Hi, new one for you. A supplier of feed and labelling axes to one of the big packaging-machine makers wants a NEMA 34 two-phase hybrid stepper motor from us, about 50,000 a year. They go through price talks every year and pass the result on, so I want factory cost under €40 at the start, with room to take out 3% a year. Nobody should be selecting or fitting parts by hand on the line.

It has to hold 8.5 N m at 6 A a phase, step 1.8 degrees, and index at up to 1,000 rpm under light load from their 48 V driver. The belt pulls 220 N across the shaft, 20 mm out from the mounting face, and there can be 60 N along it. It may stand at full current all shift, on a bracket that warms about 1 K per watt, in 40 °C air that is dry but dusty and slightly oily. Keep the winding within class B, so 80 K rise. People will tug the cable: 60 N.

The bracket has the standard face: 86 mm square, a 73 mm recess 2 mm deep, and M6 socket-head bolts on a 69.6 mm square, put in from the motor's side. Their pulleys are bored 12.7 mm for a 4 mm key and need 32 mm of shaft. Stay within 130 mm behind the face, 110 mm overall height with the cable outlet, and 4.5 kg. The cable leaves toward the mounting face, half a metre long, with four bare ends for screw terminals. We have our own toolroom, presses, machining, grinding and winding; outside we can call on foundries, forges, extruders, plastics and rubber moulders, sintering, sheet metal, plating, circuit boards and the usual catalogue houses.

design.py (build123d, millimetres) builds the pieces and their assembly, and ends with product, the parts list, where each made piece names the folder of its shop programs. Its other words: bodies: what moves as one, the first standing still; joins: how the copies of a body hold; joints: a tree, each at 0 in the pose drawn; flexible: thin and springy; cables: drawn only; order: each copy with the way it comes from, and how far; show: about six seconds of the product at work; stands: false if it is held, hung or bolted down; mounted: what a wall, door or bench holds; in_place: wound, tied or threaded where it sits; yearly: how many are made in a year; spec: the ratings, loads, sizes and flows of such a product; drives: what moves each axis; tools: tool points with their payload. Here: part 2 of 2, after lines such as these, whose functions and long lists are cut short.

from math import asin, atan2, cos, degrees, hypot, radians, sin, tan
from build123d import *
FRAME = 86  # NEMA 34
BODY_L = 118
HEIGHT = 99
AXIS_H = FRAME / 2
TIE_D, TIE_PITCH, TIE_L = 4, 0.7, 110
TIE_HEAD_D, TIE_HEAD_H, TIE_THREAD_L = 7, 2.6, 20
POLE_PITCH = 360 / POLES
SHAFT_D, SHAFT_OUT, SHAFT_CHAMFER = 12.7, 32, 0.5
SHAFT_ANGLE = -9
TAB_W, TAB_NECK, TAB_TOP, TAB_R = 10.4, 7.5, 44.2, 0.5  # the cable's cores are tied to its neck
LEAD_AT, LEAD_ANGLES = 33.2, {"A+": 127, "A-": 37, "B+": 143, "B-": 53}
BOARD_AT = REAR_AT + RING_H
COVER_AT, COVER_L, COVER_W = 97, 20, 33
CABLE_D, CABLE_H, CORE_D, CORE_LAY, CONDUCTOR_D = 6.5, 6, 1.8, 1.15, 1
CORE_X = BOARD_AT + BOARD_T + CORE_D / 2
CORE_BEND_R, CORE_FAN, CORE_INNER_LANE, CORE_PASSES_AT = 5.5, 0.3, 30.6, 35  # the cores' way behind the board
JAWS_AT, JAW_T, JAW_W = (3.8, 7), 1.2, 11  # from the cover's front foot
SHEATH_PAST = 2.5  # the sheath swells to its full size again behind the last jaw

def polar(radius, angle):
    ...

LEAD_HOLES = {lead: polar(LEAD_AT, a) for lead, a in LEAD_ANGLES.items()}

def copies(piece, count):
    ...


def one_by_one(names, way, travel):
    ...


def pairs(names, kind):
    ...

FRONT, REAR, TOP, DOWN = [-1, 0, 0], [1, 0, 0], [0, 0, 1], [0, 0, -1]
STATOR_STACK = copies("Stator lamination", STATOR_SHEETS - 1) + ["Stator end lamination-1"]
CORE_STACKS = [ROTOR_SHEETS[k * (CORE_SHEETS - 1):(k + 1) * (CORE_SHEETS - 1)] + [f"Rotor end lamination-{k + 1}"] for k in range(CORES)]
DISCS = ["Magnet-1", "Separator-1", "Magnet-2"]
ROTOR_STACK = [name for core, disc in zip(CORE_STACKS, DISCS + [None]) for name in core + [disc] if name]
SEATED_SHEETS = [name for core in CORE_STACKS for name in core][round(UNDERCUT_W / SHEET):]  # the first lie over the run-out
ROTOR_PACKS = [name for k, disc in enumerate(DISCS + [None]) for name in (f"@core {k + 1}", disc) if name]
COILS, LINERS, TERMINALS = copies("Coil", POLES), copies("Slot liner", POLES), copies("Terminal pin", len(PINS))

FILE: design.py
# The cable's loose loop, as points and directions from the grommet to the end of the sheath; about 500 mm long.
CABLE_LOOP = [((77, -2, 98), (-9, -2, 4)), ((58, -6, 106), (-9, -1, 4)), ((39, -4, 114), (-8, 2, 5)), ((24, 5, 125), (-5, 7, 5)),
              ((17, 23, 134), (-1, 9, 3)), ((20, 43, 139), (3, 10, 1)), ((29, 62, 138), (6, 8, -1)), ((45, 76, 133), (8, 4, -4)),
              ((60, 77, 120), (6, -3, -7)), ((70, 65, 106), (3, -8, -6)), ((74, 46, 97), (1, -9, -3)), ((76, 26, 92), (2, -10, -1)),
              ((73, 5, 91), (-3, -9, 0)), ((62, -13, 97), (-6, -7, 3)), ((50, -25, 107), (-6, -1, 8)), ((38, -19, 123), (-5, 7, 6)),
              ((30, -1, 131), (-3, 9, 2)), ((26, 19, 134), (0, 10, 1)), ((29, 41, 133), (3, 9, -2)), ((39, 57, 125), (7, 4, -6)),
              ((55, 58, 111), (7, -3, -6)), ((66, 44, 101), (3, -9, -3)), ((67, 23, 100), (-2, -10, 2)), ((61, 3, 101), (-3, -9, -3))]
STRIPPED_AT, TINNED_TO = ((60, -8, 95), (0, -7, -7)), ((61, -12, 89), (1, -6, -8))
SHEATH_END = (COVER_AT + JAWS_AT[-1] + JAW_T + SHEATH_PAST, 0, FRAME + CABLE_H)
CORE_COLOURS = {"A+": "black plastic", "A-": "red plastic", "B+": "yellow plastic", "B-": "blue plastic"}


def core_run(lead):
    """A core inside the motor: from the sheath down through the notch and the relief tie, and on in a slack bow behind the board to its hole"""
    angle = LEAD_ANGLES[lead]
    side = 1 if angle < 90 else -1
    far = abs(angle - 90) > POLE_PITCH  # the two upper cores lie in the middle of the tie, and pass the holes of the others
    y = side * CORE_D * (0.5 if far else 1.5)
    lane = CORE_INNER_LANE if far else LEAD_AT
    bend_top = ((lane + CORE_BEND_R) ** 2 - (abs(y) + CORE_BEND_R) ** 2) ** 0.5
    meets = degrees(atan2(bend_top, y + side * CORE_BEND_R))

    def behind(radius, at):
        (y, z), way = polar(radius, at), polar(1, at - side * 90)
        return (CORE_X, y, AXIS_H + z), (0, *way)

    leaves = (SHEATH_END[0], side * CORE_LAY, SHEATH_END[2] + (CORE_LAY if far else -CORE_LAY))
    plumb_at = leaves[2] - (CORE_X - SHEATH_END[0]) if far else AXIS_H + TAB_TOP - TAB_R
    passing = [behind(lane, 90 - side * CORE_PASSES_AT)] if far else []
    return [(leaves, REAR if far else (1, side * CORE_FAN, 0)), ((CORE_X, y, plumb_at), DOWN), ((CORE_X, y, AXIS_H + bend_top), DOWN),
            behind(lane, meets), *passing, behind(LEAD_AT, angle)]


# Supply: an outside two-phase chopper driver, 48 to 80 V DC from an isolated, fused source, 6 A a phase; the machine's stop button cuts it.
# The frame is earthed through the bolts of its bare flange. At 6 A in both phases the winding loses 39 W cold and 54 W warm, through liners, stator and flange.
# Phase A: black core (A+), board, coils 1, 3, 5, 7 on their pins in series and alternately reversed, board, red core (A-); 0.55 ohm.
# Phase B: yellow core (B+), board, coils 2, 4, 6, 8 likewise, board, blue core (B-). Cores 18 AWG; no brake, encoder or sensor.
cables = [{"d": CABLE_D, "finish": "black plastic",
           "through": [["stator", SHEATH_END, FRONT], ["stator", (COVER_AT, *SHEATH_END[1:]), FRONT], *[["stator", at, way] for at, way in CABLE_LOOP]]}]
for lead, (y, z) in LEAD_HOLES.items():
    side, level = (1 if lead[0] == "A" else -1), (1 if lead[1] == "-" else -1)
    soldered = [((CORE_X, y, AXIS_H + z), FRONT), ((BOARD_AT, y, AXIS_H + z), FRONT)]
    across = Vector(-CORE_LAY * level, 0, 0) + Vector(0, -0.6, 0.8) * CORE_LAY * side
    outside = [(tuple(Vector(at) + across), way) for at, way in (CABLE_LOOP[-1], STRIPPED_AT)]
    tinned = [outside[-1], (tuple(Vector(TINNED_TO[0]) + across / 2), TINNED_TO[1])]
    for size, finish, runs in ((CORE_D, CORE_COLOURS[lead], (core_run(lead), outside)), (CONDUCTOR_D, "#b8b09a paint", (soldered, tinned))):
        cables += [{"d": size, "finish": finish, "through": [["stator", at, way] for at, way in run]} for run in runs]

BEARING = "ball bearing 6202-2Z/C3, 15 x 35 x 11"

product = {
    "name": "NEMA 34 hybrid stepper motor, 8.5 N m, 6 A",
    "yearly": 50000,
    "pieces": {
        "Front cap": {"folder": "front_cap", "material": "aluminium A380", "finish": "aluminium"},
        "Rear cap": {"folder": "rear_cap", "material": "aluminium A380", "finish": "aluminium"},
        "Stator lamination": {"folder": "stator_lamination", "material": "electrical steel M400-50A", "finish": "#3a3836 paint"},
        "Stator end lamination": {"folder": "stator_end_lamination", "material": "electrical steel M400-50A", "finish": "#3a3836 paint"},
        "Rotor lamination": {"folder": "rotor_lamination", "material": "electrical steel M400-50A", "finish": "steel"},
        "Rotor end lamination": {"folder": "rotor_end_lamination", "material": "electrical steel M400-50A", "finish": "steel"},
        "End insulator": {"folder": "end_insulator", "material": "PA6-GF30", "finish": "#efe9d6 plastic"},
        "Slot liner": {"folder": "slot_liner", "material": "PET", "finish": "white plastic"},
        # Soft enamelled wire that a needle winder draws round the pole
        "Coil": {"folder": "coil", "material": "copper", "finish": "copper", "flexible": True},
        "Connection board": {"folder": "connection_board", "material": "FR4", "finish": "green plastic"},
        "Shaft": {"folder": "shaft", "material": "stainless steel 303", "finish": "stainless steel"},
        "Separator": {"folder": "separator", "material": "aluminium 5052-H32", "finish": "aluminium"},
        "Cable cover": {"folder": "cable_cover", "material": "PA6-GF30", "finish": "black plastic"},
        "Cable clamp": {"folder": "cable_clamp", "material": "PA6-GF30", "finish": "black plastic"},
        "Grommet": {"folder": "grommet", "material": "rubber NBR", "finish": "black rubber"},
        "Magnet": {"bought": "NdFeB ring magnet N42SH 48 x 20.2 x 4, axial", "material": "NdFeB", "finish": "dark grey paint", "grams": 45},
        "Terminal pin": {"bought": "knurled terminal pin 1.2 x 8.5, tinned brass", "material": "brass C260", "finish": "tin", "grams": 0.08},
        "Bearing inner ring": {"bought": BEARING, "material": "bearing steel 100Cr6", "finish": "steel", "grams": 13},
        "Bearing outer ring": {"bought": BEARING, "material": "bearing steel 100Cr6", "finish": "steel", "grams": 32},
        "Shim": {"bought": "bearing shim 34.5 x 28 x 0.3", "material": "spring steel", "finish": "steel", "grams": 0.8},
        "Wave washer": {"bought": "wave washer for a 6202 bearing, 34.5 x 28 x 0.5, 3.5 high, 100 N at 2", "material": "spring steel",
                        "finish": "blackened steel", "grams": 1.3, "flexible": True},
        "Tie screw": {"bought": "cross-recess pan head screw JIS B1111 M4x110, with locking patch", "material": "steel", "finish": "zinc steel", "grams": 11,
                      "threads": [{"male": True, "d": TIE_D, "pitch": TIE_PITCH, "from": [0, 0, TIE_THREAD_L - TIE_L], "to": [0, 0, -TIE_L]}]},
        "Cover screw": {"bought": "ISO4762 M3x8", "finish": "zinc steel"},  # set with a thread locker that suits nylon
        "Key": {"bought": "parallel key GB/T 1096 C 4 x 4 x 25", "material": "steel C45", "finish": "zinc steel", "grams": 3},
        "Shipping tie": {"bought": "nylon cable tie 2.2 x 60, cut off", "material": "PA6", "finish": "#f1efdf plastic", "grams": 0.2},
        "Relief tie": {"bought": "heat-stabilised nylon cable tie 2.2 x 60, cut off", "material": "PA6", "finish": "black plastic", "grams": 0.2},
    },
    "bodies": {"stator": ["Front cap-1"],
               "rotor": ["Shaft-1", *ROTOR_STACK, *copies("Bearing inner ring", 2), "Key-1", "Shipping tie-1"]},
    "joins": [
        # Interlocks only keep a stack together until tie screws or shaft hold it; the half-shear forms peg and pit to one size
        *pairs(STATOR_STACK, "press"),
        *[join for core in CORE_STACKS for join in pairs(core, "press")],
        *[[name, "Shaft-1", "press"] for name in SEATED_SHEETS],
        *[[disc, name, "glue"] for disc, before, after in zip(DISCS, CORE_STACKS, CORE_STACKS[1:]) for name in (before[-1], after[0])],
        *[[ring, "Shaft-1", "press"] for ring in copies("Bearing inner ring", 2)],
        *[join for k, name in enumerate(TERMINALS) for join in
          ([name, "End insulator-2", "press"], [name, COILS[k // 2], "solder"], [name, "Connection board-1", "solder"])],
        ["Relief tie-1", "Connection board-1", "tie"],
        ["Key-1", "Shaft-1", "press"],  # a P9 keyway is mostly tight, but not always: the tie keeps the key until a hub is on
        ["Shipping tie-1", "Shaft-1", "tie"],
    ],
    "joints": [{"name": "shaft", "type": "hinge", "on": "stator", "moves": "rotor", "at": [0, 0, AXIS_H], "axis": REAR}],
    "drives": [{"joint": "shaft", "by": ["Stator lamination-20", "Rotor lamination-14"], "rated": 8.5, "peak": 8.5, "speed": 6000, "brake": False}],
    "tools": [{"on": "Shaft-1", "at": [-20, 0, AXIS_H], "payload_kg": 22}],
    "cables": cables,
    "order": [
        # The wound stator is dipped in varnish, which bonds the turns to each other and to the liners, and its bore is honed after that; the varnish is not drawn
        {"group": "wound stator", "steps": [
            {"put": STATOR_STACK[:1]},
            *one_by_one(STATOR_STACK[1:], REAR, 5),
            {"put": LINERS, "from": REAR, "travel": 90},
            {"put": ["End insulator-1"], "from": FRONT, "travel": 10},
            {"put": ["End insulator-2"], "from": REAR, "travel": 10},
            {"put": TERMINALS, "from": REAR, "travel": 10},
            {"put": COILS, "in_place": "wound"},  # the winder wraps start and finish on their pins; the wraps are dip-soldered
            {"put": ["Connection board-1"], "from": REAR, "travel": 10},  # it comes with the cable soldered in, and is soldered to the pins
            {"put": ["Relief tie-1"], "in_place": "tied"}]},
        *[{"group": f"core {k + 1}", "steps": [{"put": core[:1]}, *one_by_one(core[1:], REAR, 5)]} for k, core in enumerate(CORE_STACKS)],
        # The rotor's teeth are ground on the shaft and given a film against rust, before the bearings go on.
        {"group": "rotor", "steps": [
            {"put": ["Shaft-1"]},
            *one_by_one(ROTOR_PACKS, REAR, 100),
            {"put": ["Bearing inner ring-1", "Bearing outer ring-1"], "from": FRONT, "travel": 55},
            {"put": ["Bearing inner ring-2", "Bearing outer ring-2"], "from": REAR, "travel": 20}]},
        {"put": ["Rear cap-1"]},
        {"put": ["Wave washer-1"], "from": FRONT, "travel": 25},
        {"put": ["@wound stator"], "from": FRONT, "travel": 25},
        {"put": ["@rotor"], "from": FRONT, "travel": 115},
        {"put": ["Shim-1"], "from": FRONT, "travel": 45},
        {"put": ["Front cap-1"], "from": FRONT, "travel": 60},
        {"put": copies("Tie screw", 4), "from": FRONT, "travel": 120},
        {"put": ["Cable clamp-1"], "from": TOP, "travel": 15},
        # The grommet is already threaded on the cable, and is laid down with it
        {"put": ["Grommet-1"], "from": TOP, "travel": 15},
        {"put": ["Cable cover-1"], "from": TOP, "travel": 20},
        {"put": copies("Cover screw", 2), "from": TOP, "travel": 20},
        {"put": ["Key-1"], "from": [0, -sin(radians(SHAFT_ANGLE)), cos(radians(SHAFT_ANGLE))], "travel": 8},
        {"put": ["Shipping tie-1"], "in_place": "tied"},
    ],
    "show": [*[{"move": {"shaft": angle}, "seconds": 1} for angle in (90, 180, 270, 360)], {"move": {"shaft": 0}, "seconds": 2, "steady": True}],
    "stands": False,
    "mounted": ["Front cap-1"],
    "spec": {"grams": 3800, "size": [SHAFT_OUT + BODY_L, FRAME, HEIGHT], "volts": 48, "watts": 54, "mates": [["Front cap-1", "NEMA 34"]],
             "loads": [{"on": "Shaft-1", "newtons": 220, "way": [0, 0, -1], "at": [-20, 0, AXIS_H]},
                       {"on": "Shaft-1", "newtons": 60, "way": REAR, "at": [-SHAFT_OUT, 0, AXIS_H]},
                       {"on": "Cable clamp-1", "newtons": 60, "way": FRONT, "at": [COVER_AT + JAWS_AT[-1], 0, FRAME + CABLE_H - CABLE_D / 2]},  # a pull on the cable
                       {"joint": "shaft", "newton_metres": 8.5}]},
}
